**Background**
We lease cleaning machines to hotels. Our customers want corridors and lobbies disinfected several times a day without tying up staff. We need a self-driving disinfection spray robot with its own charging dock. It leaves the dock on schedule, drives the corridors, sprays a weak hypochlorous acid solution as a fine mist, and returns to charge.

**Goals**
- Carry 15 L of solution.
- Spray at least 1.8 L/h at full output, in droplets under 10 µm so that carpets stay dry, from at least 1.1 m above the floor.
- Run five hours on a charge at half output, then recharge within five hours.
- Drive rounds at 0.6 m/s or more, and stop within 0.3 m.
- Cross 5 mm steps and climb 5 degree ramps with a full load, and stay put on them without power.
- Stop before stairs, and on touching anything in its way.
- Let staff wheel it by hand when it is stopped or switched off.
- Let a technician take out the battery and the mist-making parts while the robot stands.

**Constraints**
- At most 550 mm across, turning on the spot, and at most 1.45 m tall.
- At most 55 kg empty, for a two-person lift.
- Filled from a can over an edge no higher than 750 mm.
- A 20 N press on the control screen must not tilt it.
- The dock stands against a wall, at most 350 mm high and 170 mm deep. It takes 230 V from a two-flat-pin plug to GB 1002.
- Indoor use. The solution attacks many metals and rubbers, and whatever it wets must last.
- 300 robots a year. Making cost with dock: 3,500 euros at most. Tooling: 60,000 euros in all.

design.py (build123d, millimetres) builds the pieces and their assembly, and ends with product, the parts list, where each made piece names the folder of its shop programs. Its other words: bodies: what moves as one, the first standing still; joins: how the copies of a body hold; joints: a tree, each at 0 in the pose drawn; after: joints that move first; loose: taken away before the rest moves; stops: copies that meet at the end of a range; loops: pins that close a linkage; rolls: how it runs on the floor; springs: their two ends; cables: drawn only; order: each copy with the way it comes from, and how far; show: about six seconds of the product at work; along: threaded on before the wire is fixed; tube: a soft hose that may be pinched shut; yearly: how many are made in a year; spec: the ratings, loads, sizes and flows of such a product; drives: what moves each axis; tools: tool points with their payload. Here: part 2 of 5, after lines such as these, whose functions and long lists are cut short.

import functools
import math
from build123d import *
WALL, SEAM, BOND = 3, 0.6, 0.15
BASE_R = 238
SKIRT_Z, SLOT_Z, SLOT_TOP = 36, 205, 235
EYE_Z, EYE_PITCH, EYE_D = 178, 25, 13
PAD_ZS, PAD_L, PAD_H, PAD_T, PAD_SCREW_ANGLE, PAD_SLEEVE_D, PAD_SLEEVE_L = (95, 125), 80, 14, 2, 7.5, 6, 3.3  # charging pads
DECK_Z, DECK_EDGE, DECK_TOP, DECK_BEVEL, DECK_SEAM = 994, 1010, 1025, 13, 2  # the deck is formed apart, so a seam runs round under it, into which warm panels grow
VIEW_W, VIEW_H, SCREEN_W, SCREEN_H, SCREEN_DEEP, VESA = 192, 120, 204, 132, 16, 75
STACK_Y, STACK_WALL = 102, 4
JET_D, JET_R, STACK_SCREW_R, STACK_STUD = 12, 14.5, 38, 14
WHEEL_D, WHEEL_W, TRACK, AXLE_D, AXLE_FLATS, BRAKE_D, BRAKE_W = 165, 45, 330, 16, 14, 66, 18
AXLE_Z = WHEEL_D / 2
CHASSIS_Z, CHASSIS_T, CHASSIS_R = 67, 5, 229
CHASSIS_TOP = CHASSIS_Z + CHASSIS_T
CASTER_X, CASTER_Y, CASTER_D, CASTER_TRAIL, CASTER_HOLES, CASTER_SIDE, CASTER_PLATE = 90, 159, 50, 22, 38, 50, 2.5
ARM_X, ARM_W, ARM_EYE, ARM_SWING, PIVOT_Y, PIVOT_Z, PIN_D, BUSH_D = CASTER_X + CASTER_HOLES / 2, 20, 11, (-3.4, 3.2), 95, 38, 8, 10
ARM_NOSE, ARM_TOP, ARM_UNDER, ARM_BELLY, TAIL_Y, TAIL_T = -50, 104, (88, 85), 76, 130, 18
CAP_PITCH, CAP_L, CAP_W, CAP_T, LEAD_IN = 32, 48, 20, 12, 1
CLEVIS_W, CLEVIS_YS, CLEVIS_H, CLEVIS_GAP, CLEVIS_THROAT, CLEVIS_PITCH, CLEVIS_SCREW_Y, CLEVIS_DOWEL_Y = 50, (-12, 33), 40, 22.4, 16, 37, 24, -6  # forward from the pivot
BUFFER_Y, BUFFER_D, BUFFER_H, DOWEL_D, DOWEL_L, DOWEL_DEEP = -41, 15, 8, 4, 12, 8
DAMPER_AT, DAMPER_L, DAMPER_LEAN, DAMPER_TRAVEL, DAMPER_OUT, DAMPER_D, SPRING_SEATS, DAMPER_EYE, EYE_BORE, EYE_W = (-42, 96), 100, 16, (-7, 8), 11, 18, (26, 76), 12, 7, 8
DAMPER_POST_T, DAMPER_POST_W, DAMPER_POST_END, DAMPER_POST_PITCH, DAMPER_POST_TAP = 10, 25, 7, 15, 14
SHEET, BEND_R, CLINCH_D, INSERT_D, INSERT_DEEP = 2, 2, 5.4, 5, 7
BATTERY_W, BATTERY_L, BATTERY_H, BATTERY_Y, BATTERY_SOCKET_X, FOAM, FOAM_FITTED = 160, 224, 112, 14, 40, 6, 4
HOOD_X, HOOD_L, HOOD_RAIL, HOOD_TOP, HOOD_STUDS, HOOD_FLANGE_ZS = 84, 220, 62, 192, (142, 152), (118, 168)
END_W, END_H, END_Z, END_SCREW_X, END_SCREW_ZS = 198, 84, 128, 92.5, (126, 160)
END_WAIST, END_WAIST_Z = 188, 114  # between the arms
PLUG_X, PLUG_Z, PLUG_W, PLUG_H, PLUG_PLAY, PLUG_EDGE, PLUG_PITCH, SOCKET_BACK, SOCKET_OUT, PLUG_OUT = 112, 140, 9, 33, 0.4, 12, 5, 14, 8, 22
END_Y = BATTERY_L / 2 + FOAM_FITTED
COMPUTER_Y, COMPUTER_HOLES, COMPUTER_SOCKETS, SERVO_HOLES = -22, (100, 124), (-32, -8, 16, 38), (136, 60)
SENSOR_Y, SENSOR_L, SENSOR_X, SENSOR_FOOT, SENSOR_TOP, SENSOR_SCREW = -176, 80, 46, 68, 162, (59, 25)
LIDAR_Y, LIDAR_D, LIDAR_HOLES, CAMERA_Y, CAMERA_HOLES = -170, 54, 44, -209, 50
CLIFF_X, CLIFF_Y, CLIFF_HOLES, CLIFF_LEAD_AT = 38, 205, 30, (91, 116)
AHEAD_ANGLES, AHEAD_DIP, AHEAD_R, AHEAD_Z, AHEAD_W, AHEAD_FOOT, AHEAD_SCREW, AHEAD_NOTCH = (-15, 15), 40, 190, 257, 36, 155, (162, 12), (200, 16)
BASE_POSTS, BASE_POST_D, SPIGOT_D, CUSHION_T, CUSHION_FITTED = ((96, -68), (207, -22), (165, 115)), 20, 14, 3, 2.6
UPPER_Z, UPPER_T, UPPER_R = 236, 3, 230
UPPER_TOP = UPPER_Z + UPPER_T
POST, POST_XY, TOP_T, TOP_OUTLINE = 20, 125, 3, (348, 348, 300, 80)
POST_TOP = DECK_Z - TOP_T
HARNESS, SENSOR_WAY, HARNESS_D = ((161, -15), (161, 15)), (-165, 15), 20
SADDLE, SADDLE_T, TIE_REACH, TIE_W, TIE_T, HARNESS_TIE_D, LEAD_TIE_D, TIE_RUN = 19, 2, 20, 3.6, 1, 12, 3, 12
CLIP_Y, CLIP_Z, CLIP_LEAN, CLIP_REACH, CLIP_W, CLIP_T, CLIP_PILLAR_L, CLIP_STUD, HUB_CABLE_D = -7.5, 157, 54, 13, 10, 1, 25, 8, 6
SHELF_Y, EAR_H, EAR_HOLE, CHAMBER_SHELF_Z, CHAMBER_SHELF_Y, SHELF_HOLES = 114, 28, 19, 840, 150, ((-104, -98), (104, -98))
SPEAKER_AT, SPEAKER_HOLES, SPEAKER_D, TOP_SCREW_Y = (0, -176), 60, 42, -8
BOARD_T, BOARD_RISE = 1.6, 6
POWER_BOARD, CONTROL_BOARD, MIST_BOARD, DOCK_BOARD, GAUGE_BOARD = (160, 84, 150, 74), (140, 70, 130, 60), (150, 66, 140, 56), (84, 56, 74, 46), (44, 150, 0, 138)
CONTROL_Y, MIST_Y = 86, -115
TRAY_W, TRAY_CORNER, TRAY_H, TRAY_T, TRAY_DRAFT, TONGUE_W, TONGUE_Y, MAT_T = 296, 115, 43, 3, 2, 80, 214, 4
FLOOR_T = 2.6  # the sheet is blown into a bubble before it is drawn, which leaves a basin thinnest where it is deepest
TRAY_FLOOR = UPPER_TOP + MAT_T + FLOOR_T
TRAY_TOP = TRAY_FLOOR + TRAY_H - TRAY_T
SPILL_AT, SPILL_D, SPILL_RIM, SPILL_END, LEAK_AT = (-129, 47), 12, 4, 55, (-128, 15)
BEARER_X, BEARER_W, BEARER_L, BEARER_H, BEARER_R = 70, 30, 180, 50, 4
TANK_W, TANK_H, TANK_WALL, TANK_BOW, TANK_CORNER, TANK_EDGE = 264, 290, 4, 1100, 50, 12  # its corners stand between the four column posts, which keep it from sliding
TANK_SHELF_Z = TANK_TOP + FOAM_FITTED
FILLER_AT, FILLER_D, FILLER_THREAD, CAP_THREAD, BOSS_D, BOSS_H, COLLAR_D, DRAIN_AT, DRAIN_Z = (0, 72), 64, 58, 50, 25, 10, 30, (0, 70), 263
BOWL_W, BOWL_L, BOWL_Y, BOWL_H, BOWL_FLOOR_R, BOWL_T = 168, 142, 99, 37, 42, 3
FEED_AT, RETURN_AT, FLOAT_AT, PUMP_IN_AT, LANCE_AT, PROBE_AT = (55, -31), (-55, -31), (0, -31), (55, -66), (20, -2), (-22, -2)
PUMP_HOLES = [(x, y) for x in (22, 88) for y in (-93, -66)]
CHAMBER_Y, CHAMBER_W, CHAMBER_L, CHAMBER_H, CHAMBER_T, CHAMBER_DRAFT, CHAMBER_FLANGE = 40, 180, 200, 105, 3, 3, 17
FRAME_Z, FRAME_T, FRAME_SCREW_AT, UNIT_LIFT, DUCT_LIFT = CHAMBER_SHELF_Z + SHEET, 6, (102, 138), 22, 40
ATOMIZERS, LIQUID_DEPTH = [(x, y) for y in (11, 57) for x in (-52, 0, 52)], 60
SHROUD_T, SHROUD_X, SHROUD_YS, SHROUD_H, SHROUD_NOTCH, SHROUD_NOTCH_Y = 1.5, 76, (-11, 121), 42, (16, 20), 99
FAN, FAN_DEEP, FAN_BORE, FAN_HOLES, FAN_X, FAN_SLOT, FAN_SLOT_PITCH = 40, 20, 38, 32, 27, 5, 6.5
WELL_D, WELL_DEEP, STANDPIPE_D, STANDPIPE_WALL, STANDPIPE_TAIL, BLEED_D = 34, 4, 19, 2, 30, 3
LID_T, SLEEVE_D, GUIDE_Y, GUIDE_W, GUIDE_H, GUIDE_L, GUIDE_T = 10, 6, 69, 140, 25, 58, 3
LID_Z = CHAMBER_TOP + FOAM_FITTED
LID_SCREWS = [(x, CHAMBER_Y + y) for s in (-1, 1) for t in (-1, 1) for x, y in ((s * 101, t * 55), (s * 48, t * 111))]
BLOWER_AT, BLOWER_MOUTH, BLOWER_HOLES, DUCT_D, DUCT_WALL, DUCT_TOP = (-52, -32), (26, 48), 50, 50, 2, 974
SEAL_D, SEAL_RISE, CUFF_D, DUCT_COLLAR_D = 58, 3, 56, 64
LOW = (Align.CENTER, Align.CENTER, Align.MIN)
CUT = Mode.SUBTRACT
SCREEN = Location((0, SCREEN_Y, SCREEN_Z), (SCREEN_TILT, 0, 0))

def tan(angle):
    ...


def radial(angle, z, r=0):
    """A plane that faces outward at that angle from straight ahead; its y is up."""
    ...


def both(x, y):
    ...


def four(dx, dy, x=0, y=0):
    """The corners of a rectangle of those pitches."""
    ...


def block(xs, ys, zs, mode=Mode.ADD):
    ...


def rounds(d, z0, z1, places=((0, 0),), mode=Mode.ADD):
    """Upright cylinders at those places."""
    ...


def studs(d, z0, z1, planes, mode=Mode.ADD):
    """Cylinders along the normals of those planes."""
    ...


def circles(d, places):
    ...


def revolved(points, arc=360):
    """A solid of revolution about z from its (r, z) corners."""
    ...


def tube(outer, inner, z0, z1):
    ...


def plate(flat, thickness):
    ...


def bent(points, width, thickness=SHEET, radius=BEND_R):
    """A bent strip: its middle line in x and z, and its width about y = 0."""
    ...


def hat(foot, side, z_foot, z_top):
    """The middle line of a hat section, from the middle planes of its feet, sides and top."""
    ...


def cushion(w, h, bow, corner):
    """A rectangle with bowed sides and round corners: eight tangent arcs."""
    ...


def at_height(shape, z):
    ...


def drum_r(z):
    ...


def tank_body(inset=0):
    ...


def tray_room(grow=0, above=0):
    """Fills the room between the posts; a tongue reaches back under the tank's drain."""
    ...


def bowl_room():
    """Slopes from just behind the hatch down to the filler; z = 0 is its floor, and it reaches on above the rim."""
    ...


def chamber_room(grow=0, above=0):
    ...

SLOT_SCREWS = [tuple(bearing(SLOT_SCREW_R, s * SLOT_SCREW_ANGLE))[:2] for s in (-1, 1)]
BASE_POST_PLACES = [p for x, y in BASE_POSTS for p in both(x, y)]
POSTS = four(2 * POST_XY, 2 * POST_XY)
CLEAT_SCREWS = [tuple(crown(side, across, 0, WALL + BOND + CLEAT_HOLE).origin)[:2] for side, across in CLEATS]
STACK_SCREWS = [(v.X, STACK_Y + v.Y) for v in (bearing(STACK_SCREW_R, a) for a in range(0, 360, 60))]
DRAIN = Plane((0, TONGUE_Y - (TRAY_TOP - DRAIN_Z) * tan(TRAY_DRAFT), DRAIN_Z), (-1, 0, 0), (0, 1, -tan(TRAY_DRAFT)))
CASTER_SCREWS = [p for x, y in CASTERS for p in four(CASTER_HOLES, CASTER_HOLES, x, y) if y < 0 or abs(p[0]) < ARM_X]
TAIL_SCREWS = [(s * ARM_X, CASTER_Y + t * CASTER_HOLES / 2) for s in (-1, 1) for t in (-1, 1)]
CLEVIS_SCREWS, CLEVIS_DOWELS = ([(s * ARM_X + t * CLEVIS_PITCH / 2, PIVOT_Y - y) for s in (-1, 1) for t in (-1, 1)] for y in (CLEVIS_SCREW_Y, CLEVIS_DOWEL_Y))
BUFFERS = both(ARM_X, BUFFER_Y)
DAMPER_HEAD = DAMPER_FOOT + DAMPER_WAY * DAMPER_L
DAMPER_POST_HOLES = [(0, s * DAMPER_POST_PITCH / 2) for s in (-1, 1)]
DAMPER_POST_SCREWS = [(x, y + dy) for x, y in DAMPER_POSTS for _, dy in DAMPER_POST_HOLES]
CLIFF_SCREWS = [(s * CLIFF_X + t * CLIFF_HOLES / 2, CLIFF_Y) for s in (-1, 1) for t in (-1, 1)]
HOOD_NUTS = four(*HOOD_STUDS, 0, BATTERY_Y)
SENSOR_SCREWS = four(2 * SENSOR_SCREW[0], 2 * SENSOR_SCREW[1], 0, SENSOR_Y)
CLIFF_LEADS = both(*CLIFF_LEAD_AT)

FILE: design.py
SPEAKER_SCREWS = [(SPEAKER_AT[0], SPEAKER_AT[1] + s * SPEAKER_HOLES / 2) for s in (-1, 1)]
CHASSIS_TAPS = {5: CASTER_SCREWS[:8] + SENSOR_SCREWS, 4: CLIFF_SCREWS + SPEAKER_SCREWS + BUFFERS}
# What swings through the chassis on each side, from x to x and from y to y: wheel, brake, axle cap, the arm's lug, and the rear caster. The spill pipe passes behind a brake.
WELLS = [((TRACK - WHEEL_W) / 2 - 5, (TRACK + WHEEL_W) / 2 + 5, -AXLE_Z - 7, AXLE_Z + 7), (ARM_X + 13, TRACK / 2, -BRAKE_D / 2 - 7, SPILL_AT[1] + SPILL_D / 2 + 3), (ARM_X - 12, TRACK / 2, -31, 31),
         (ARM_X - 12, ARM_X + 12, PIVOT_Y - 16, PIVOT_Y + 17), (CASTER_X - 29, ARM_X + 13, TAIL_Y - 5, BASE_R)]


def chassis_flat():
    with BuildSketch() as s:
        Circle(CHASSIS_R)
        with BuildSketch(mode=CUT) as wells:
            for x0, x1, y0, y1 in WELLS:
                with Locations(*both((x0 + x1) / 2, (y0 + y1) / 2)):
                    Rectangle(x1 - x0, y1 - y0)
            fillet(wells.vertices(), 2)
        fillet(s.vertices().filter_by(lambda v: v.Y > TAIL_Y + 9), 4)
        circles(6.6, BASE_POST_PLACES)
        circles(6, HOOD_NUTS)
        circles(5.5, CLEVIS_SCREWS + SLOT_SCREWS + DAMPER_POST_SCREWS)
        circles(8, CLIFF_LEADS)
        circles(SPEAKER_D, [SPEAKER_AT])
    return s.sketch


def make_chassis():
    with BuildPart() as p:
        extrude(chassis_flat(), CHASSIS_T)
        for size, places in CHASSIS_TAPS.items():
            rounds(size, 0, CHASSIS_T, places, CUT)
        rounds(DOWEL_D + 0.2, 0, CHASSIS_T, CLEVIS_DOWELS, CUT)
    return p.part


SEAT_W, SEAT_TOP, BELLY_END, TAIL_END = AXLE_D + 0.2, AXLE_Z + AXLE_FLATS / 2, CAP_L / 2 + 2, CASTER_Y + CASTER_SIDE / 2
# The arm's tapped holes: where along it, the height of the face that they go into, and the thread's depth.
ARM_TAPS = [([s * CAP_PITCH / 2 for s in (-1, 1)], ARM_BELLY, 14), ([y for _, y in TAIL_SCREWS[:2]], CHASSIS_TOP, 11)]


def arm_outline(stock=0):
    """Its x is the product's y, and its y is up. Belly and tail are cut with so much stock for the mill."""
    (front, rear), belly, tail, lug = ARM_UNDER, ARM_BELLY - stock, CHASSIS_TOP - stock, [PIVOT_Y + s * ARM_EYE for s in (-1, 1)]
    with BuildSketch() as s:
        with BuildLine():
            Polyline((lug[1], PIVOT_Z), (lug[1], rear), (TAIL_Y, rear), (TAIL_Y, tail), (TAIL_END, tail), (TAIL_END, CHASSIS_TOP + TAIL_T), (TAIL_Y - 10, ARM_TOP), (ARM_NOSE, ARM_TOP),
                     (ARM_NOSE, front), (-BELLY_END, front), (-BELLY_END, belly), (BELLY_END, belly), (BELLY_END, front), (lug[0], front), (lug[0], PIVOT_Z))
            ThreePointArc((lug[0], PIVOT_Z), (PIVOT_Y, PIVOT_Z - ARM_EYE), (lug[1], PIVOT_Z))
        make_face()
        fillet(s.vertices().filter_by(lambda v: v.Y > rear - 1 and (v.X, v.Y) != (ARM_NOSE, front)), 5)
    return s.sketch


def make_drive_arm():
    half = SEAT_W / 2
    with BuildPart() as p:
        extrude(arm_outline(), ARM_W / 2, both=True, dir=(0, 0, 1))
        rounds(BUSH_D, -ARM_W, ARM_W, [(PIVOT_Y, PIVOT_Z)], CUT)
        rounds(5, -ARM_W, ARM_W, [DAMPER_AT], CUT)
        with BuildSketch():
            Polygon(*[(s * x, y) for s in (1, -1) for x, y in ((half + LEAD_IN, ARM_BELLY), (half, ARM_BELLY + LEAD_IN), (half, SEAT_TOP))[::s]], align=None)
        extrude(amount=ARM_W, both=True, mode=CUT)
        for places, face, deep in ARM_TAPS:
            under = [Plane((x, face, 0), z_dir=(0, 1, 0)) for x in places]
            studs(5, 0, deep, under, CUT)
            studs(4.2, 0, deep + 3, under, CUT)
    return p.part


DAMPER_POST_L = math.ceil(DAMPER_HEAD.Z - CHASSIS_TOP) + DAMPER_POST_END
DAMPER_POST_EYE = radial(90, DAMPER_HEAD.Z - CHASSIS_TOP, DAMPER_POST_T / 2)
DAMPER_POST_CLIP = DAMPER_POST_EYE.shift_origin((DAMPER_POST_T / 2, CLIP_Y, CLIP_Z - CHASSIS_TOP))


def make_damper_post():
    """Stands before the arm's nose, and carries the damper's upper eye and the clip of the motor's cable."""
    with BuildPart() as p:
        Box(DAMPER_POST_T, DAMPER_POST_W, DAMPER_POST_L, align=LOW)
        studs(5, -DAMPER_POST_T, 0, [DAMPER_POST_EYE], CUT)
        studs(4, -DAMPER_POST_T, 0, [DAMPER_POST_CLIP], CUT)
        rounds(5, 0, DAMPER_POST_TAP, DAMPER_POST_HOLES, CUT)
        rounds(4.2, 0, DAMPER_POST_TAP + 3.2, DAMPER_POST_HOLES, CUT)
    return p.part


def make_axle_cap():
    with BuildPart() as p:
        Box(CAP_W, CAP_L, CAP_T, align=LOW)
        rounds(5.5, 0, CAP_T, [(0, s * CAP_PITCH / 2) for s in (-1, 1)], CUT)
    return p.part


SEAT_HOLES = four(CASTER_HOLES, CASTER_HOLES)


def caster_seat_flat():
    with BuildSketch() as s:
        RectangleRounded(CASTER_SIDE, CASTER_SIDE, 4)
        circles(5.5, SEAT_HOLES[1::2])
    return s.sketch


def make_caster_seat():
    """Carries the rear caster beside the arm's tail: two of the caster's screws go through it into the arm."""
    with BuildPart() as p:
        extrude(caster_seat_flat(), CHASSIS_T)
        rounds(5, 0, CHASSIS_T, SEAT_HOLES[::2], CUT)
    return p.part


CLEVIS_TAP = 12


def make_clevis():
    """Hangs under the chassis, whose underside is z = 0; two dowels set the wheel's toe. The fork's mouth is flared for the arm."""
    half = CLEVIS_GAP / 2
    with BuildPart() as p:
        block((-CLEVIS_W / 2, CLEVIS_W / 2), CLEVIS_YS, (-CLEVIS_H, 0))
        with BuildSketch(Plane.XZ.offset(-CLEVIS_THROAT)):
            Polygon(*[(s * x, z) for s in (1, -1) for x, z in ((half, -CLEVIS_H), (half, -LEAD_IN), (half + LEAD_IN, 0))[::s]], align=None)
        extrude(amount=CLEVIS_W, mode=CUT)
        studs(PIN_D, -CLEVIS_W, CLEVIS_W, [radial(90, PIVOT_Z - CHASSIS_Z)], CUT)
        for d, deep, y in ((5, CLEVIS_TAP, CLEVIS_SCREW_Y), (4.2, CLEVIS_TAP + 3.2, CLEVIS_SCREW_Y), (DOWEL_D, DOWEL_DEEP + 2, CLEVIS_DOWEL_Y)):
            rounds(d, -deep, 0, both(CLEVIS_PITCH / 2, y), CUT)
    return p.part


PIN_R, PIN_GROOVE, PIN_L = PIN_D / 2 - 0.02, (CLEVIS_W + 0.5, CLEVIS_W + 1.3), CLEVIS_W + 4
PIN_PROFILE = [(PIN_R - 0.6, PIN_L), (PIN_R, PIN_L - 0.6), (PIN_R, 0), (6, 0), (6, -3)]


def make_pivot_pin():
    with BuildPart() as p:
        add(revolved([(0, PIN_L), *PIN_PROFILE, (0, -3)]))
        add(tube(PIN_D + 1, 6, *PIN_GROOVE), mode=CUT)
    return p.part


BASE_POST_L, BASE_POST_SHOULDER = UPPER_Z - CHASSIS_TOP, SLOT_TOP - WALL - CUSHION_FITTED - CHASSIS_TOP
BASE_POST_PROFILE = [(SPIGOT_D / 2 - 1, BASE_POST_L), (SPIGOT_D / 2, BASE_POST_L - 1), (SPIGOT_D / 2, BASE_POST_SHOULDER), (BASE_POST_D / 2, BASE_POST_SHOULDER), (BASE_POST_D / 2, 0)]


def make_base_post():
    with BuildPart() as p:
        add(revolved([(0, BASE_POST_L), *BASE_POST_PROFILE, (0, 0)]))
        for d, deep in ((6, 16), (5, 20)):
            rounds(d, 0, deep, mode=CUT)
            rounds(d, BASE_POST_L - deep, BASE_POST_L, mode=CUT)
    return p.part


# The hood is a tunnel about y = 0. Its feet turn inward, and are the rails on which the battery slides out through the service door.
HOOD_SIDE = HOOD_X - SHEET / 2
HOOD_FLANGE_XS, SOCKET_WINDOW = (END_W / 2, PLUG_X + PLUG_EDGE), (PLUG_W + PLUG_PLAY, PLUG_H + PLUG_PLAY)
HOOD_LINE = hat(HOOD_RAIL, HOOD_SIDE, CHASSIS_TOP + SHEET / 2, HOOD_TOP - SHEET / 2)
END_PLATES = [Plane((0, BATTERY_Y + s * END_Y, END_Z), (-s, 0, 0), (0, s, 0)) for s in (-1, 1)]
END_HOLES = [p for z in END_SCREW_ZS for p in both(END_SCREW_X, z - END_Z)]
END_SCREWS = [end.shift_origin(end.from_local_coords(p)) for end in END_PLATES for p in END_HOLES]
COMPUTER_SCREWS, CONTROL_SCREWS = four(*COMPUTER_HOLES, 0, COMPUTER_Y), four(*CONTROL_BOARD[2:], 0, CONTROL_Y)
HOOD_HOLES = [(d, [Plane(Pos(Y=-BATTERY_Y) * p.location) for p in planes]) for d, planes in (
    (CLINCH_D, END_SCREWS + [Plane((x, y, HOOD_TOP)) for x, y in COMPUTER_SCREWS]), (4.2, [Plane((x, y, HOOD_TOP)) for x, y in CONTROL_SCREWS]),
    (5, [Plane((x, y, CHASSIS_TOP), z_dir=(0, 0, -1)) for x, y in HOOD_NUTS]))]
SENSOR_LINE = hat(SENSOR_FOOT, SENSOR_X - SHEET / 2, CHASSIS_TOP + SHEET / 2, SENSOR_TOP - SHEET / 2)
SENSOR_FEET = [(x, y - SENSOR_Y) for x, y in SENSOR_SCREWS]
SENSOR_HOLES = four(LIDAR_HOLES, LIDAR_HOLES, 0, LIDAR_Y - SENSOR_Y) + both(CAMERA_HOLES / 2, CAMERA_Y - SENSOR_Y)


def make_battery_hood():
    """Carries the computer and the controller board, and an end plate on the flanges at each end. The rear flanges reach on to the harness sockets."""
    low, high = HOOD_FLANGE_ZS
    with BuildPart() as p:
        add(bent(HOOD_LINE, HOOD_L))
        for sx, sy in four(2, 2):
            flange = bent([(sx * HOOD_SIDE, sy * (HOOD_L / 2 - 4)), (sx * HOOD_SIDE, sy * (END_Y - SHEET / 2)), (sx * HOOD_FLANGE_XS[sy > 0], sy * (END_Y - SHEET / 2))], high - low)
            add(Location((0, 0, (low + high) / 2), (-90, 0, 0)) * flange)
        with BuildSketch(radial(180, 0, END_Y)):
            with Locations(*both(PLUG_X, PLUG_Z)):
                Rectangle(*SOCKET_WINDOW)
        extrude(amount=-SHEET, mode=CUT)
        for d, planes in HOOD_HOLES:
            studs(d, -SHEET, 0, planes, CUT)
    return p.part


END_CLINCHES = [(CLINCH_D, four(*SERVO_HOLES)), (4.2, four(*POWER_BOARD[2:]))]


def end_flat():
    with BuildSketch() as s:
        Rectangle(END_WAIST, END_H)
        with Locations((0, END_H / 2)):
            Rectangle(END_W, END_Z + END_H / 2 - END_WAIST_Z, align=(Align.CENTER, Align.MAX))
        fillet(s.vertices(), 2)
        circles(4.5, END_HOLES)
    return s.sketch


def make_end_plate():
    """The two clamp the battery between foam pads; the front one carries the servo drive, the rear one the power board."""
    with BuildPart() as p:
        extrude(end_flat(), SHEET)
        for d, places in END_CLINCHES:
            rounds(d, 0, SHEET, places, CUT)
    return p.part


def foam_flat():
    with BuildSketch() as s:
        RectangleRounded(30, 100, 3)
    return s.sketch


def make_foam_pad():
    return plate(foam_flat(), FOAM)


def make_sensor_bracket():
    with BuildPart() as p:
        add(bent(SENSOR_LINE, SENSOR_L))
        rounds(6, CHASSIS_TOP, CHASSIS_TOP + SHEET, SENSOR_FEET, CUT)
        rounds(4.5, SENSOR_TOP - SHEET, SENSOR_TOP, SENSOR_HOLES, CUT)
    return p.part


# A cliff bracket's x points outward; the sensor sits on the front of its sloping leg.
AHEAD = Plane((AHEAD_R, 0, AHEAD_Z), (0, 1, 0), (1, 0, -tan(AHEAD_DIP)))
AHEAD_PLACES = [Rot(Z=angle - 90) for angle in AHEAD_ANGLES]
AHEAD_TIP, AHEAD_FEET = AHEAD.from_local_coords((0, 13, -SHEET / 2)), [(AHEAD_SCREW[0], s * AHEAD_SCREW[1]) for s in (-1, 1)]
AHEAD_LINE = [(AHEAD_FOOT, UPPER_TOP + SHEET / 2), (AHEAD_TIP.X - (AHEAD_TIP.Z - UPPER_TOP - SHEET / 2) * tan(AHEAD_DIP), UPPER_TOP + SHEET / 2), (AHEAD_TIP.X, AHEAD_TIP.Z)]
AHEAD_SCREWS = [tuple((place * Pos(*foot)).position)[:2] for place in AHEAD_PLACES for foot in AHEAD_FEET]


def make_cliff_bracket():
    with BuildPart() as p:
        add(bent(AHEAD_LINE, AHEAD_W))
        rounds(4.5, UPPER_TOP, UPPER_TOP + SHEET, AHEAD_FEET, CUT)
        studs(12.3, -SHEET, 0, [AHEAD], CUT)
    return p.part


# ================================================================ column frame
def upper_flat():
    with BuildSketch() as s:
        Circle(UPPER_R)
        with Locations(*[place * Pos(X=UPPER_R) for place in AHEAD_PLACES]):
            RectangleRounded(2 * (UPPER_R - AHEAD_NOTCH[0]), AHEAD_NOTCH[1], 4, mode=CUT)
        circles(6.6, BASE_POST_PLACES)
        circles(5.5, POSTS)
        circles(HARNESS_D, [*HARNESS, SENSOR_WAY])
        circles(SPILL_D + 3, [SPILL_AT])
    return s.sketch


def make_upper_plate():
    with BuildPart() as p:
        extrude(upper_flat(), UPPER_T)
        rounds(5, 0, UPPER_T, CLEAT_SCREWS, CUT)
        rounds(4, 0, UPPER_T, AHEAD_SCREWS, CUT)
    return p.part


POST_CORE, POST_TAP = 4.2, 16


def post_section():
    """The stock 20 x 20 profile with slots of 6."""
    with BuildSketch() as s:
        RectangleRounded(POST, POST, 1.5)
        with PolarLocations(0, 4):
            Polygon((11, -3.1), (11, 3.1), (8.2, 3.1), (8.2, 5.5), (6.6, 5.5), (4, 2.9), (4, -2.9), (6.6, -5.5), (8.2, -5.5), (8.2, -3.1), align=None, mode=CUT)
        Circle(POST_CORE / 2, mode=CUT)
    return s.sketch


POST_L = POST_TOP - UPPER_TOP
POST_CROSS_HOLES = [radial(90, z + EAR_HOLE - UPPER_TOP) for z in (TANK_SHELF_Z, CHAMBER_SHELF_Z)]


def make_column_post():
    """The tips of the shelves' screws enter its cross holes, which set their heights."""
    with BuildPart() as p:
        extrude(post_section(), POST_L)
        rounds(5, 0, POST_TAP, mode=CUT)
        rounds(5, POST_L - POST_TAP, POST_L, mode=CUT)
        studs(5.4, -POST, POST, POST_CROSS_HOLES, CUT)
    return p.part


EAR_X = POST_XY + POST / 2
EAR_END, EAR_LOW = POST_XY + 9, 10
SHELF_LINE = [(-EAR_X - SHEET / 2, EAR_H), (-EAR_X - SHEET / 2, SHEET / 2), (EAR_X + SHEET / 2, SHEET / 2), (EAR_X + SHEET / 2, EAR_H)]
MIST_SCREWS = four(*MIST_BOARD[2:], 0, MIST_Y)


def ear_flat():
    """A shelf's side as seen from outside, in y and z: its ears reach past the bend to the posts."""
    with BuildSketch() as s:
        with Locations((0, (EAR_LOW + EAR_H) / 2)):
            RectangleRounded(2 * EAR_END, EAR_H - EAR_LOW, 3)
        with Locations((0, (BEND_R + SHEET + EAR_H) / 2)):
            Rectangle(2 * SHELF_Y, EAR_H - BEND_R - SHEET)
        circles(5.5, both(POST_XY, EAR_HOLE))
    return s.sketch


def shelf(floor):
    """A floor between the bends, and two upturned sides."""
    with BuildPart() as p:
        add(bent(SHELF_LINE, 2 * SHELF_Y))
        block((BEND_R - EAR_X, EAR_X - BEND_R), (-200, 200), (0, SHEET), CUT)
        extrude(floor, SHEET, dir=(0, 0, 1))
        for x in (EAR_X, -EAR_X - SHEET):
            extrude(Plane.YZ.offset(x) * ear_flat(), SHEET, dir=(1, 0, 0))
    return p.part


def tank_shelf_floor():
    with BuildSketch() as s:
        Rectangle(2 * (EAR_X - BEND_R), 2 * SHELF_Y)
        with Locations((0, SHELF_Y)):  # open round the fill bowl, so that spills run down the tank into the tray
            RectangleRounded(BOWL_W + 14, 2 * (SHELF_Y - FILLER_AT[1] + BOWL_FLOOR_R + 6), 16, mode=CUT)
        circles(BOSS_D + 13, [RETURN_AT, PROBE_AT, LANCE_AT])
    return s.sketch


def make_tank_shelf():
    """Clamps the tank, and carries the pump."""
    with BuildPart() as p:
        add(shelf(tank_shelf_floor()))
        rounds(CLINCH_D, 0, SHEET, PUMP_HOLES, CUT)
    return p.part


FRAME_SCREWS, CHAMBER_WAY = both(*FRAME_SCREW_AT), (CHAMBER_W + 2 * CHAMBER_T + 3, CHAMBER_L + 2 * CHAMBER_T + 3, 26)


def chamber_shelf_floor():
    with BuildSketch() as s:
        Rectangle(2 * (EAR_X - BEND_R), 2 * SHELF_Y)
        RectangleRounded(220, 2 * CHAMBER_SHELF_Y, 6)
        with Locations((0, CHAMBER_Y), (0, CHAMBER_Y + CHAMBER_L / 2)):
            RectangleRounded(*CHAMBER_WAY, mode=CUT)
        circles(HARNESS_D, SHELF_HOLES)
        circles(5, FRAME_SCREWS)
    return s.sketch


def make_chamber_shelf():
    """Open to the rear, so that the mist unit slides out like a drawer."""
    with BuildPart() as p:
        add(shelf(chamber_shelf_floor()))
        rounds(4.2, 0, SHEET, MIST_SCREWS, CUT)
    return p.part


TOP_SCREWS = both(VESA / 2, TOP_SCREW_Y)


def top_flat():
    with BuildSketch() as s:
        add(cushion(*TOP_OUTLINE))
        circles(5.5, POSTS + CLEAT_SCREWS)
        circles(4.5, TOP_SCREWS + STACK_SCREWS)
        circles(CUFF_D + 6, [(0, STACK_Y)])
        with Locations((0, -82)):
            RectangleRounded(190, 100, 15, mode=CUT)
    return s.sketch


def make_top_plate():
    return plate(top_flat(), TOP_T)


behind_screen = lambda v, deep: (SCREEN * Pos(0, v, -SCREEN_DEEP - deep)).position
KNEE, TOE = behind_screen(50, SHEET / 2), behind_screen(-14, SHEET / 2)
SCREEN_LINE, SCREEN_BRACKET_W = [(TOE.Y, TOE.Z), (KNEE.Y, KNEE.Z), (KNEE.Y, DECK_Z + SHEET / 2), (TOP_SCREW_Y + 12, DECK_Z + SHEET / 2)], VESA + 20
TURNED = Rot(Z=90)  # sets a strip whose x is the product's y
SCREEN_SCREWS = [SCREEN * Location((s * VESA / 2, 0, -SCREEN_DEEP - SHEET), (180, 0, 0)) for s in (-1, 1)]


def make_screen_bracket():
    with BuildPart() as p:
        add(bent(SCREEN_LINE, SCREEN_BRACKET_W))
        studs(4.5, -3, 1, [Plane(TURNED.inverse() * s) for s in SCREEN_SCREWS], CUT)
        rounds(CLINCH_D, DECK_Z, DECK_Z + SHEET, [(y, x) for x, y in TOP_SCREWS], CUT)
    return p.part


def board(size):
    with BuildPart() as p:
        with BuildSketch():
            RectangleRounded(*size[:2], 2)
            circles(3.2, sorted(set(four(*size[2:]))))
        extrude(amount=BOARD_T)
    return p.part


def make_power_board():
    return board(POWER_BOARD)


def make_controller_board():
    return board(CONTROL_BOARD)


def make_mist_board():
    return board(MIST_BOARD)


def make_gauge_board():
    return board(GAUGE_BOARD)


def make_dock_board():
    return board(DOCK_BOARD)


# ================================================================ liquid and mist
def mat_flat():
    with BuildSketch() as s:
        RectangleRounded(TRAY_W - 16, TRAY_W - 16, TRAY_CORNER - 8)
        with Locations((0, TONGUE_Y / 2)):
            RectangleRounded(TONGUE_W - 16, TONGUE_Y - 16, 9)
        circles(14, BASE_POST_PLACES[:2])
        circles(SPILL_D + 3, [SPILL_AT])
    return s.sketch


def make_tray_mat():
    """Beds the tray above the heads of the screws."""
    return plate(mat_flat(), MAT_T)


TRAY_DRAIN = Plane(Pos(Z=-TRAY_TOP) * DRAIN.location)


def make_drip_tray():
    """Lies under the tank and all its ports; z = 0 is its rim."""
    with BuildPart() as p:
        add(tray_room(TRAY_T))
        add(tray_room(0, 3), mode=CUT)
        split(bisect_by=Plane.XY.offset(TRAY_T - TRAY_H - FLOOR_T))
        rounds(SPILL_D + 0.1, -TRAY_H, 1 + TRAY_T - TRAY_H, [SPILL_AT], CUT)
        studs(16.3, -TRAY_T - 1, 1, [TRAY_DRAIN], CUT)
    return p.part


SPILL_L = TRAY_FLOOR + SPILL_RIM - SPILL_END


def make_spill_pipe():
    """Leads what the tray can't keep past battery and boards to the floor."""
    return tube(SPILL_D, SPILL_D - 2, 0, SPILL_L)


def make_tank_bearer():
    """Box section; it lifts the tank above its drain."""
    with BuildPart() as p:
        with BuildSketch(Plane.XZ):
            RectangleRounded(BEARER_W, BEARER_H, BEARER_R)
            RectangleRounded(BEARER_W - 2 * TRAY_T, BEARER_H - 2 * TRAY_T, BEARER_R - TRAY_T, mode=CUT)
        extrude(amount=BEARER_L / 2, both=True)
    return p.part


TANK_DRAIN = Plane((*DRAIN_AT, 0), z_dir=(0, 0, -1))
TANK_PORTS = [RETURN_AT, PROBE_AT, LANCE_AT]


def make_tank():
    """Takes 17.5 litres: 15 to the gauge's top bar, and the rest for what runs back from the chamber. It breathes through the standpipe."""
    with BuildPart() as p:
        add(tank_body())
        add(tank_body(TANK_WALL), mode=CUT)
        rounds(FILLER_D, TANK_H - 8, TANK_H + 1, [FILLER_AT], CUT)
        rounds(BOSS_D, TANK_H - 8, TANK_H + 1, TANK_PORTS, CUT)
        studs(BOSS_D, -8, 1, [TANK_DRAIN], CUT)
    return p.part


def make_fill_bowl():
    """A can is tipped into it over the hatch's sill."""
    with BuildPart() as p:
        add(bowl_room())
        offset(amount=BOWL_T)
        add(bowl_room(), mode=CUT)
        split(bisect_by=Plane.XY.offset(BOWL_H), keep=Keep.BOTTOM)
        rounds(FILLER_THREAD + 0.5, -BOWL_T, 0, mode=CUT)
    return p.part


on_chamber = lambda places: [(x, y - CHAMBER_Y) for x, y in places]
FLANGE_W, FLANGE_L = CHAMBER_W + 2 * CHAMBER_FLANGE, CHAMBER_L + 2 * CHAMBER_FLANGE
CHAMBER_HOLES = [(24.2, on_chamber(ATOMIZERS)), (12.2, on_chamber([FEED_AT, FLOAT_AT]))]
WELL = Plane((*on_chamber([RETURN_AT])[0], -CHAMBER_H - WELL_DEEP))


def well(floor=0, side=0):
    """The room in the dip round the standpipe, whose sides slope at 45 degrees; grown by its floor and sides, its outside."""
    r = WELL_D / 2 - WELL_DEEP + side * math.sqrt(2) - floor
    return WELL.location * revolved([(0, -floor), (r, -floor), (r + WELL_DEEP + 1, WELL_DEEP + 1 - floor), (0, WELL_DEEP + 1 - floor)])


def make_chamber():
    """The shallow basin in which the fog is made; z = 0 is the top of its flange."""
    with BuildPart() as p:
        add(chamber_room(CHAMBER_T))
        block((-FLANGE_W / 2, FLANGE_W / 2), (-FLANGE_L / 2, FLANGE_L / 2), (-CHAMBER_T, 0))
        add(chamber_room(0, 3), mode=CUT)
        split(bisect_by=Plane.XY.offset(-CHAMBER_H - CHAMBER_T))
        add(well(FLOOR_T, CHAMBER_T))
        add(well(), mode=CUT)
        studs(STANDPIPE_D + 0.1, -FLOOR_T, 0, [WELL], CUT)
        for d, places in CHAMBER_HOLES:
            rounds(d, -CHAMBER_H - 5, -CHAMBER_H + 1, places, CUT)
        rounds(SLEEVE_D + 0.2, -4, 1, on_chamber(LID_SCREWS), CUT)
    return p.part


def frame_flat():
    with BuildSketch() as s:
        RectangleRounded(FLANGE_W + 6, FLANGE_L + 6, 8)
        RectangleRounded(*CHAMBER_WAY, mode=CUT)
    return s.sketch


def make_chamber_frame():
    """Takes the lid's screws, so that chamber and lid are shut on the bench and go in as one unit."""
    with BuildPart() as p:
        extrude(frame_flat(), FRAME_T)
        rounds(4, 0, FRAME_T, on_chamber(LID_SCREWS + FRAME_SCREWS), CUT)
    return p.part


def gasket_flat():
    with BuildSketch() as s:
        RectangleRounded(FLANGE_W, FLANGE_L, 4)
        RectangleRounded(CHAMBER_W + 2, CHAMBER_L + 2, 23, mode=CUT)
        circles(SLEEVE_D + 0.3, on_chamber(LID_SCREWS))
    return s.sketch


def make_lid_gasket():
    """Closed-cell foam; sleeves round the screws stop its squeeze at a third."""
    return plate(gasket_flat(), FOAM)


BLOWER_SCREWS = [(BLOWER_AT[0] + s * BLOWER_HOLES / 2, BLOWER_AT[1]) for s in (-1, 1)]

def lid_flat():
    with BuildSketch() as s:
        RectangleRounded(FLANGE_W + 6, FLANGE_L + 6, 8)
        circles(SEAL_D, on_chamber([(0, STACK_Y)]))
        with Locations(*on_chamber([BLOWER_AT])):
            RectangleRounded(*BLOWER_MOUTH, 3, mode=CUT)
    return s.sketch


def make_chamber_lid():
    with BuildPart() as p:
        extrude(lid_flat(), LID_T)
        rounds(SLEEVE_D + 0.2, 0, LID_T, on_chamber(LID_SCREWS), CUT)
        rounds(INSERT_D, LID_T - INSERT_DEEP, LID_T, on_chamber(BLOWER_SCREWS), CUT)
    return p.part


GUIDE_LINE, GUIDE_R = [(0, 0), (0, -GUIDE_H), (GUIDE_L, -GUIDE_H)], 5


def make_guide_plate():
    """Hangs behind all six fountains and reaches on under the duct, so that only fog, which turns round it, gets there. Its x is the product's y."""
    return bent(GUIDE_LINE, GUIDE_W, GUIDE_T, GUIDE_R)


DUCT_L, STANDPIPE_L, BLEED_Z = DUCT_TOP - LID_Z, STANDPIPE_TAIL + LIQUID_DEPTH, STANDPIPE_TAIL - WELL_DEEP + BLEED_D / 2


def make_mist_duct():
    """Slides in the lid's seal and over the stack's spout; pushed up, it frees the mist unit."""
    return tube(DUCT_D, DUCT_D - 2 * DUCT_WALL, 0, DUCT_L)


def duct_collar_flat():
    with BuildSketch() as s:
        Circle(DUCT_COLLAR_D / 2)
        Circle(DUCT_D / 2 + 0.1, mode=CUT)
    return s.sketch


def make_duct_collar():
    """Comes down on the lid's seal when the duct is home."""
    return plate(duct_collar_flat(), LID_T)


def make_standpipe():
    """Passes the floor of the well, and its foot takes the return hose. Its rim sets the depth. The bleed hole lies under the chamber's floor:
    it takes 0.3 of the pump's 1 L/min, and when the pump stops it empties the chamber into the tank in a quarter of an hour."""
    with BuildPart() as p:
        add(tube(STANDPIPE_D, STANDPIPE_D - 2 * STANDPIPE_WALL, 0, STANDPIPE_L))
        studs(BLEED_D, 0, STANDPIPE_D, [radial(90, BLEED_Z)], CUT)
    return p.part


# The shroud hangs under the heat sinks; z = 0 is the inside of its floor.
SHROUD_LINE = [(s * (SHROUD_X + SHROUD_T / 2), z) for s in (-1, 1) for z in (-SHROUD_T / 2, SHROUD_H)[::s]]
SHROUD_BACK = [(SHROUD_YS[0], -SHROUD_T / 2), (SHROUD_YS[1] + SHROUD_T / 2, -SHROUD_T / 2), (SHROUD_YS[1] + SHROUD_T / 2, SHROUD_H)]
SHROUD_L, SHROUD_W = SHROUD_YS[1] - BEND_R - SHROUD_YS[0], 2 * (SHROUD_X - BEND_R)
SHROUD_SCREWS, SHROUD_NOTCH_YS = [(x, y) for x, y in ATOMIZERS if x], (ATOMIZERS[0][1], ATOMIZERS[-1][1], SHROUD_NOTCH_Y)
FANS = [Plane((x, SHROUD_YS[1], z), (1, 0, 0), (0, -1, 0)) for x, z in both(FAN_X, BEND_R + FAN / 2)]
FAN_SCREWS = [fan.shift_origin(fan.from_local_coords((s * FAN_HOLES / 2, s * FAN_HOLES / 2))) for fan in FANS for s in (-1, 1)]


def fan_grille():
    with BuildSketch() as s:
        for k in range(-2, 3):
            with Locations((0, k * FAN_SLOT_PITCH)):
                SlotOverall(2 * math.sqrt((FAN_BORE / 2) ** 2 - (k * FAN_SLOT_PITCH) ** 2) - 2, FAN_SLOT)
    return s.sketch


def make_sink_shroud():
    """Two fans on its slotted back drive the air of the vents forward through the fins. It keeps the hand at the filler off sinks and fans."""
    with BuildPart() as p:
        add(Pos(Y=SHROUD_YS[0] + SHROUD_L / 2) * bent(SHROUD_LINE, SHROUD_L, SHROUD_T))
        add(TURNED * bent(SHROUD_BACK, SHROUD_W, SHROUD_T))
        with BuildSketch(Plane.YZ):
            with Locations(*[(y, SHROUD_H) for y in SHROUD_NOTCH_YS]):
                RectangleRounded(SHROUD_NOTCH[0], 2 * SHROUD_NOTCH[1], 4)
        extrude(amount=2 * SHROUD_X, both=True, mode=CUT)
        for fan in FANS:
            extrude(fan * fan_grille(), SHROUD_T, dir=(0, 1, 0), mode=CUT)
        studs(4.5, -SHROUD_T, 0, FAN_SCREWS, CUT)
        rounds(5, -SHROUD_T, 0, SHROUD_SCREWS, CUT)
    return p.part


# ================================================================ bought parts, drawn by their outsides
@functools.cache
def screw(d, length, cap=False):
    """ISO 7380 button head, or ISO 4762 cap head."""
    r, h = ({4: 7, 5: 8.5, 6: 10}[d] / 2, d) if cap else ({3: 5.7, 4: 7.6, 5: 9.5, 6: 10.5}[d] / 2, 0.55 * d)
    head = [(r, 0.9 * h), (r - 0.1 * h, h)] if cap else [(r, 0.15 * h), (0.9 * r, 0.4 * h), (0.68 * r, 0.76 * h), (0.42 * r, h)]
    with BuildPart() as p:
        add(revolved([(0, -length), (0.38 * d, -length), (d / 2, 0.12 * d - length), (d / 2, 0), (r, 0), *head, (0, h)]))
        with BuildSketch(Plane.XY.offset(h)):
            RegularPolygon((0.4 if cap else 0.3) * d, 6, major_radius=False)
        extrude(amount=-0.55 * h, mode=CUT)
    return p.part


def hexagon(flats, bore, z0, z1):
    with BuildPart() as p:
        with BuildSketch(Plane.XY.offset(z0)):
            RegularPolygon(flats / 2, 6, major_radius=False)
            Circle(bore / 2, mode=CUT)
        extrude(amount=z1 - z0)
    return p.part


def make_lens_screw():
    return revolved([(0, -9.5), (0.3, -9.5), (1.45, -7.2), (1.45, 0), (2.75, 0), (2.75, 1.4), (1.8, 2.4), (0, 2.4)])


def make_fan_screw():
    return revolved([(0, -9.5), (0.4, -9.5), (2.1, -6.1), (2.1, 0), (4, 0), (4, 2), (2.6, 3.5), (0, 3.5)])


def stud(length):
    return revolved([(0, 0), (2.5, 0), (2.5, length), (0, length)])


def make_dowel():
    r = DOWEL_D / 2
    return revolved([(0, 0), (r - 0.4, 0), (r, 0.4), (r, DOWEL_L - 0.4), (r - 0.4, DOWEL_L), (0, DOWEL_L)])


def make_arm_buffer():
    return revolved([(0, -6), (2, -6), (2, 0), (BUFFER_D / 2, 0), (BUFFER_D / 2, BUFFER_H), (0, BUFFER_H)])


# A damper hangs from its upper eye at the origin, and its eyes turn about x.
def damper_eye(z):
    with BuildPart() as p:
        studs(DAMPER_EYE, -EYE_W / 2, EYE_W / 2, [radial(90, z)])
        studs(EYE_BORE + 0.06, -EYE_W, EYE_W, [radial(90, z)], CUT)
    return p.part


GLAND_ZS, COIL_BORE = (-52, -56), DAMPER_D - 4


def make_damper_body():
    r, seat, (inner, outer) = COIL_BORE / 2 - 0.5, -SPRING_SEATS[0], GLAND_ZS
    with BuildPart() as p:
        add(revolved([(0, -4), (3.5, -4), (3.5, -9), (r, -9), (r, seat + 4), (DAMPER_D / 2, seat + 4), (DAMPER_D / 2, seat), (r, seat), (r, outer), (2.03, outer), (2.03, inner), (5, inner), (5, -12), (0, -12)]))
        add(damper_eye(0))
    return p.part


def make_damper_rod():
    """Piston, rod, bump stop, spring seat and lower eye."""
    piston, stop, seat, end = GLAND_ZS[0] + DAMPER_TRAVEL[1], GLAND_ZS[1] + DAMPER_TRAVEL[0], -SPRING_SEATS[1], 4 - DAMPER_L
    with BuildPart() as p:
        add(revolved([(0, piston + 4), (4.96, piston + 4), (4.96, piston), (2, piston), (2, stop), (5, stop), (5, seat), (DAMPER_D / 2, seat), (DAMPER_D / 2, seat - 3), (3.5, seat - 6), (3.5, end), (0, end)]))
        add(damper_eye(-DAMPER_L))
    return p.part


def make_damper_spring():
    return tube(DAMPER_D, COIL_BORE, 0, SPRING_SEATS[1] - SPRING_SEATS[0])


EYE_SLEEVE_L = DAMPER_OUT + EYE_W / 2 + 1


def make_damper_sleeve():
    """The eye turns on it; the screw clamps it on the arm or the post, whose face is z = 0."""
    r, near, far = EYE_BORE / 2, DAMPER_OUT - EYE_W / 2 - 0.2, DAMPER_OUT + EYE_W / 2 + 0.2
    return revolved([(2.55, 0), (5, 0), (5, near), (r, near), (r, far), (5, far), (5, EYE_SLEEVE_L), (2.55, EYE_SLEEVE_L)])


def make_harness_socket():
    """Snaps into a window of the hood, whose outer face is z = 0. The plug's latch takes the ridge on its +x side."""
    w, h, catch = PLUG_W / 2, PLUG_H / 2, -SHEET - 0.2
    with BuildPart() as p:
        block((-w, w), (-h, h), (-SOCKET_BACK, SOCKET_OUT))
        block((-w - 2, w + 2), (-h - 2, h + 2), (0, 1.5))
        with BuildSketch(Plane.YZ):
            Polygon((-h - 0.7, catch), (-h, catch - 6), (h, catch - 6), (h + 0.7, catch), align=None)
        extrude(amount=2, both=True)
        with BuildSketch(Plane.XZ):
            Polygon((w, 4.5), (w + 0.7, 4.5), (w, SOCKET_OUT), align=None)
        extrude(amount=3, both=True)
        block((1 - w, w - 1), (1 - h, h - 1), (0, SOCKET_OUT), CUT)
    return p.part


def make_harness_plug():
    w, h = PLUG_W / 2, PLUG_H / 2
    with BuildPart() as p:
        block((-w, w), (-h, h), (SOCKET_OUT, PLUG_OUT))
        block((1.1 - w, w - 1.1), (1.1 - h, h - 1.1), (0.5, SOCKET_OUT))
        with BuildSketch(Plane.XZ):
            Polygon((w, 20), (w, 17), (w + 0.9, 17), (w + 0.9, 4.3), (w + 0.1, 4.3), (w + 0.1, 3.5), (w + 0.9, 2), (w + 2.1, 2), (w + 2.1, 20), align=None)
        extrude(amount=3, both=True)
    return p.part


def make_pad_sleeve():
    """Passes the door, so that pad, sleeve, lug and nut are clamped metal to metal; z = 0 is the back of the pad."""
    r = PAD_SLEEVE_D / 2
    return revolved([(2.1, 0), (r, 0), (r, PAD_SLEEVE_L), (5, PAD_SLEEVE_L), (5, PAD_SLEEVE_L + 1.5), (2.1, PAD_SLEEVE_L + 1.5)])


def pillar(length):
    """A hexagon standoff, tapped M5 at both ends."""
    return hexagon(8, 5, 0, length)


STACK_PILLAR_L = DECK_TOP - WALL - DECK_Z


def make_stack_pillar():
    """Leads a push on the stack past the deck into the top plate."""
    with BuildPart() as p:
        add(hexagon(7, 4, 0, STACK_PILLAR_L))
        rounds(4, 10, STACK_PILLAR_L + STACK_STUD)
    return p.part


def make_clinch_nut():
    return revolved([(2, -0.9), (CLINCH_D / 2, -0.9), (CLINCH_D / 2, 0), (3.95, 0), (3.95, 2), (2, 2)])


def make_harness_clip():
    """Its foot, at x = 0, sticks to the side of a shelf."""
    reach = HARNESS[0][0] - EAR_X - SHEET
    with BuildPart() as p:
        block((0, 2), (-10, 10), (-10, 10))
        block((0, reach), (-1.5, 1.5), (-4, 4))
        rounds(20, -4, 4, [(reach, 0)])
        rounds(17, -4, 4, [(reach, 0)], CUT)
    return p.part


def cable_tie(bore):
    """Its saddle sticks to the face z = 0, and the leads run along y. The strap is pulled tight on them, and is drawn as a ring"""
    with BuildPart() as p:
        Box(SADDLE, SADDLE, SADDLE_T, align=LOW)
        Box(TIE_W, 2 * TIE_W, TIE_REACH - bore / 2 - TIE_T / 2, align=LOW)
        add(Location((0, 0, TIE_REACH), (90, 0, 0)) * tube(bore + 2 * TIE_T, bore, -TIE_W / 2, TIE_W / 2))
    return p.part


def make_clip_pillar():
    with BuildPart() as p:
        add(hexagon(7, 4, 0, CLIP_PILLAR_L))
        rounds(4, -CLIP_STUD, CLIP_PILLAR_L - 10)
    return p.part


CLIP_LOOP = Plane((0, CLIP_REACH, HUB_CABLE_D / 2 + CLIP_T), z_dir=(1, 0, 0))


def make_cable_clip():
    """A P-clip; its two tabs lie on z = 0, and the cable runs along x."""
    with BuildPart() as p:
        block((-CLIP_W / 2, CLIP_W / 2), (-CLIP_W / 2, CLIP_REACH), (0, 2 * CLIP_T))
        studs(HUB_CABLE_D + 2 * CLIP_T, -CLIP_W / 2, CLIP_W / 2, [CLIP_LOOP])
        studs(HUB_CABLE_D, -CLIP_W / 2, CLIP_W / 2, [CLIP_LOOP], CUT)
        rounds(4.3, 0, 2 * CLIP_T, mode=CUT)
    return p.part


def make_e_clip():
    with BuildPart() as p:
        add(tube(12, 6, 0, 0.7))
        block((0, 7), (-2.6, 2.6), (0, 1), CUT)
    return p.part


def make_arm_bush():
    return revolved([(PIN_D / 2 + 0.02, 1), (7.5, 1), (7.5, 0), (BUSH_D / 2 + 0.01, 0), (BUSH_D / 2 + 0.01, -9), (PIN_D / 2 + 0.02, -9)])


def o_ring(bore):
    with BuildPart() as p:
        Torus(bore / 2 + 1, 1)
    return p.part


def make_slot_nut():
    """Its z = 0 is the face of the post; x runs along the slot."""
    with BuildPart() as p:
        with BuildSketch(Plane.YZ):
            Polygon((-2.9, -0.6), (-2.9, -1.8), (-5, -1.8), (-5, -3.4), (-3.2, -5.2), (3.2, -5.2), (5, -3.4), (5, -1.8), (2.9, -1.8), (2.9, -0.6), align=None)
        extrude(amount=5, both=True)
        rounds(5, -6, 0, mode=CUT)
    return p.part


AXLE_SHOULDER, AXLE_END = ARM_X + ARM_W / 2 - TRACK / 2, ARM_X - ARM_W / 2 - 1 - TRACK / 2


def make_hub_stator():
    """Axle with its flats, and the wound stator; z points outward."""
    with BuildPart() as p:
        add(revolved([(0, AXLE_END), (AXLE_D / 2 - 0.5, AXLE_END), (AXLE_D / 2, AXLE_END + 0.5), (AXLE_D / 2, AXLE_SHOULDER), (11, AXLE_SHOULDER), (11, -23), (8.5, -23), (8.5, -9.5), (12, -9.5), (12, -2),
                      (36, -2), (36, -13), (58, -13), (58, 13), (36, 13), (36, 2), (12, 2), (12, 9.5), (8.5, 9.5), (8.5, 19.5), (0, 19.5)]))
        for s in (-1, 1):
            block((-10, 10), (s * AXLE_FLATS / 2, s * 10), (AXLE_END, AXLE_SHOULDER), CUT)
    return p.part


BRAKE_FACE = -WHEEL_W / 2 - 1


def make_hub_brake():
    """Springs shut it whenever its coil is dead. It sits on the axle, and takes the spigot of the rotor."""
    r, back = BRAKE_D / 2, BRAKE_FACE - BRAKE_W
    return revolved([(11, back), (r - 1, back), (r, back + 1), (r, BRAKE_FACE), (15.3, BRAKE_FACE), (15.3, BRAKE_FACE - 6), (11, BRAKE_FACE - 6)])


def make_hub_rotor():
    """Magnet rim between two covers."""
    h = WHEEL_W / 2
    return revolved([(8.8, -h), (11.5, -h), (11.5, -h - 6), (15, -h - 6), (15, -h), (24, -h), (30, 3 - h), (66, 3 - h), (68, 1 - h), (68, h - 1), (66, h - 3), (30, h - 3), (24, h), (0, h), (0, h - 2.5), (17.5, h - 2.5), (17.5, 9.5), (22, 9.5),
                     (24, 16), (58.6, 16), (58.6, -16), (24, -16), (22, -9.5), (17.5, -9.5), (17.5, -19.5), (8.8, -19.5)])


def make_hub_bearing():
    return tube(35, 17.04, -5, 5)


def make_tyre():
    with BuildPart() as p:
        add(tube(WHEEL_D, 136, -WHEEL_W / 2, WHEEL_W / 2))
        fillet(p.edges().filter_by(GeomType.CIRCLE).group_by(SortBy.RADIUS)[-1], 8)
    return p.part


RACE_Z = CHASSIS_Z - 9


def make_caster_plate():
    with BuildPart() as p:
        with BuildSketch(Plane.XY.offset(CHASSIS_Z - CASTER_PLATE)):
            RectangleRounded(CASTER_SIDE, CASTER_SIDE, 5)
            circles(5.5, four(CASTER_HOLES, CASTER_HOLES))
        extrude(amount=CASTER_PLATE)
        add(revolved([(0, CHASSIS_Z - 1), (18, CHASSIS_Z - 1), (18, RACE_Z), (5, RACE_Z), (5, RACE_Z - 3.1), (10, RACE_Z - 3.1), (10, RACE_Z - 6), (0, RACE_Z - 6)]))
    return p.part


CASTER_AXLE = Plane((0, CASTER_TRAIL, CASTER_D / 2), (0, 1, 0), (1, 0, 0))


def make_caster_fork():
    top, z = RACE_Z - 0.05, CASTER_D / 2
    with BuildPart() as p:
        with BuildSketch(Plane.YZ):
            Polygon((-13, top), (-13, top - 8), (CASTER_TRAIL - 7, z - 7), (CASTER_TRAIL + 7, z - 7), (CASTER_TRAIL + 7, z + 8), (14, top), align=None)
        extrude(amount=13.5, both=True)
        block((-11.2, 11.2), (-20, 40), (0, top - 3), CUT)
        rounds(38, top - 3, top)
        rounds(10.1, top - 3, top, mode=CUT)
        studs(6, -14, 14, [CASTER_AXLE])
    return p.part


def make_caster_wheel():
    with BuildPart() as p:
        add(tube(CASTER_D, 6.1, -10, 10))
        fillet(p.edges().filter_by(GeomType.CIRCLE).group_by(SortBy.RADIUS)[-1], 4)
        rounds(14, -11, 11)
        rounds(6.1, -11, 11, mode=CUT)
    return p.part


def cased(w, length, h, corner=4):
    with BuildPart() as p:
        with BuildSketch():
            RectangleRounded(w, length, corner)
        extrude(amount=h)
    return p.part


def flanged(w, length, h, flange, holes):
    """A case on a base 2 thick that has its screw holes."""
    with BuildPart() as p:
        add(cased(w, length, h))
        add(cased(*flange, 2))
        rounds(4.5, 0, 2, holes, CUT)
    return p.part


def make_battery():
    with BuildPart() as p:
        add(cased(BATTERY_W, BATTERY_L, BATTERY_H, 6))
        fillet(at_height(p.part, 0), 3)
        for x, half in ((BATTERY_SOCKET_X, 12), (-BATTERY_SOCKET_X, 6)):  # XT60 socket, data socket
            block((x - half, x + half), (BATTERY_L / 2, BATTERY_L / 2 + 3), (BATTERY_H - 13, BATTERY_H - 1))
        block((-45, 45), (BATTERY_L / 2 - 14, BATTERY_L / 2), (12, 34), CUT)  # grip
    return p.part


def make_computer():
    with BuildPart() as p:
        add(flanged(124, 110, 36, (124, 136), four(*COMPUTER_HOLES)))
        for x in (-1, 1):
            for y in COMPUTER_SOCKETS:
                block((x * 62, x * 64), (y - 8, y + 8), (10, 22))  # sockets
        with Locations(*[(x, 0, 36) for x in range(-48, 49, 12)]):
            Box(6, 96, 10, mode=CUT)
    return p.part


def make_servo_drive():
    with BuildPart() as p:
        add(flanged(122, 96, 30, (148, 96), four(*SERVO_HOLES)))
        for x in (-1, 1):
            block((x * 61, x * 64), (-22, 22), (12, 26))  # plug-in terminals
    return p.part


def make_lidar():
    with BuildPart() as p:
        add(cased(58, 58, 37, 6))
        add(revolved([(0, 37), (LIDAR_D / 2, 37), (LIDAR_D / 2, 50), (LIDAR_D / 2 - 2, 69), (LIDAR_D / 2 - 4, 71), (0, 71)]))
        rounds(4, 0, 8, four(LIDAR_HOLES, LIDAR_HOLES), CUT)
        block((29, 31), (-6, 6), (10, 20))  # socket
    return p.part


def make_depth_camera():
    face = drum_r(EYE_Z) - WALL + CAMERA_Y
    with BuildPart() as p:
        block((-38, 38), (8, 7 - face), (0, 2 * (EYE_Z - SENSOR_TOP)))
        for k in (-1, 0, 1):
            studs(EYE_D + 3, 0, face - 1 - 2 * abs(k), [Plane((k * EYE_PITCH, 0, EYE_Z - SENSOR_TOP), z_dir=(0, -1, 0))])
        rounds(4, 0, 8, both(CAMERA_HOLES / 2, 0), CUT)
        block((38, 40), (-4, 6), (10, 20))  # socket
    return p.part


def make_cliff_sensor():
    return flanged(18, 18, 14, (CLIFF_HOLES + 10, 14), both(CLIFF_HOLES / 2, 0))
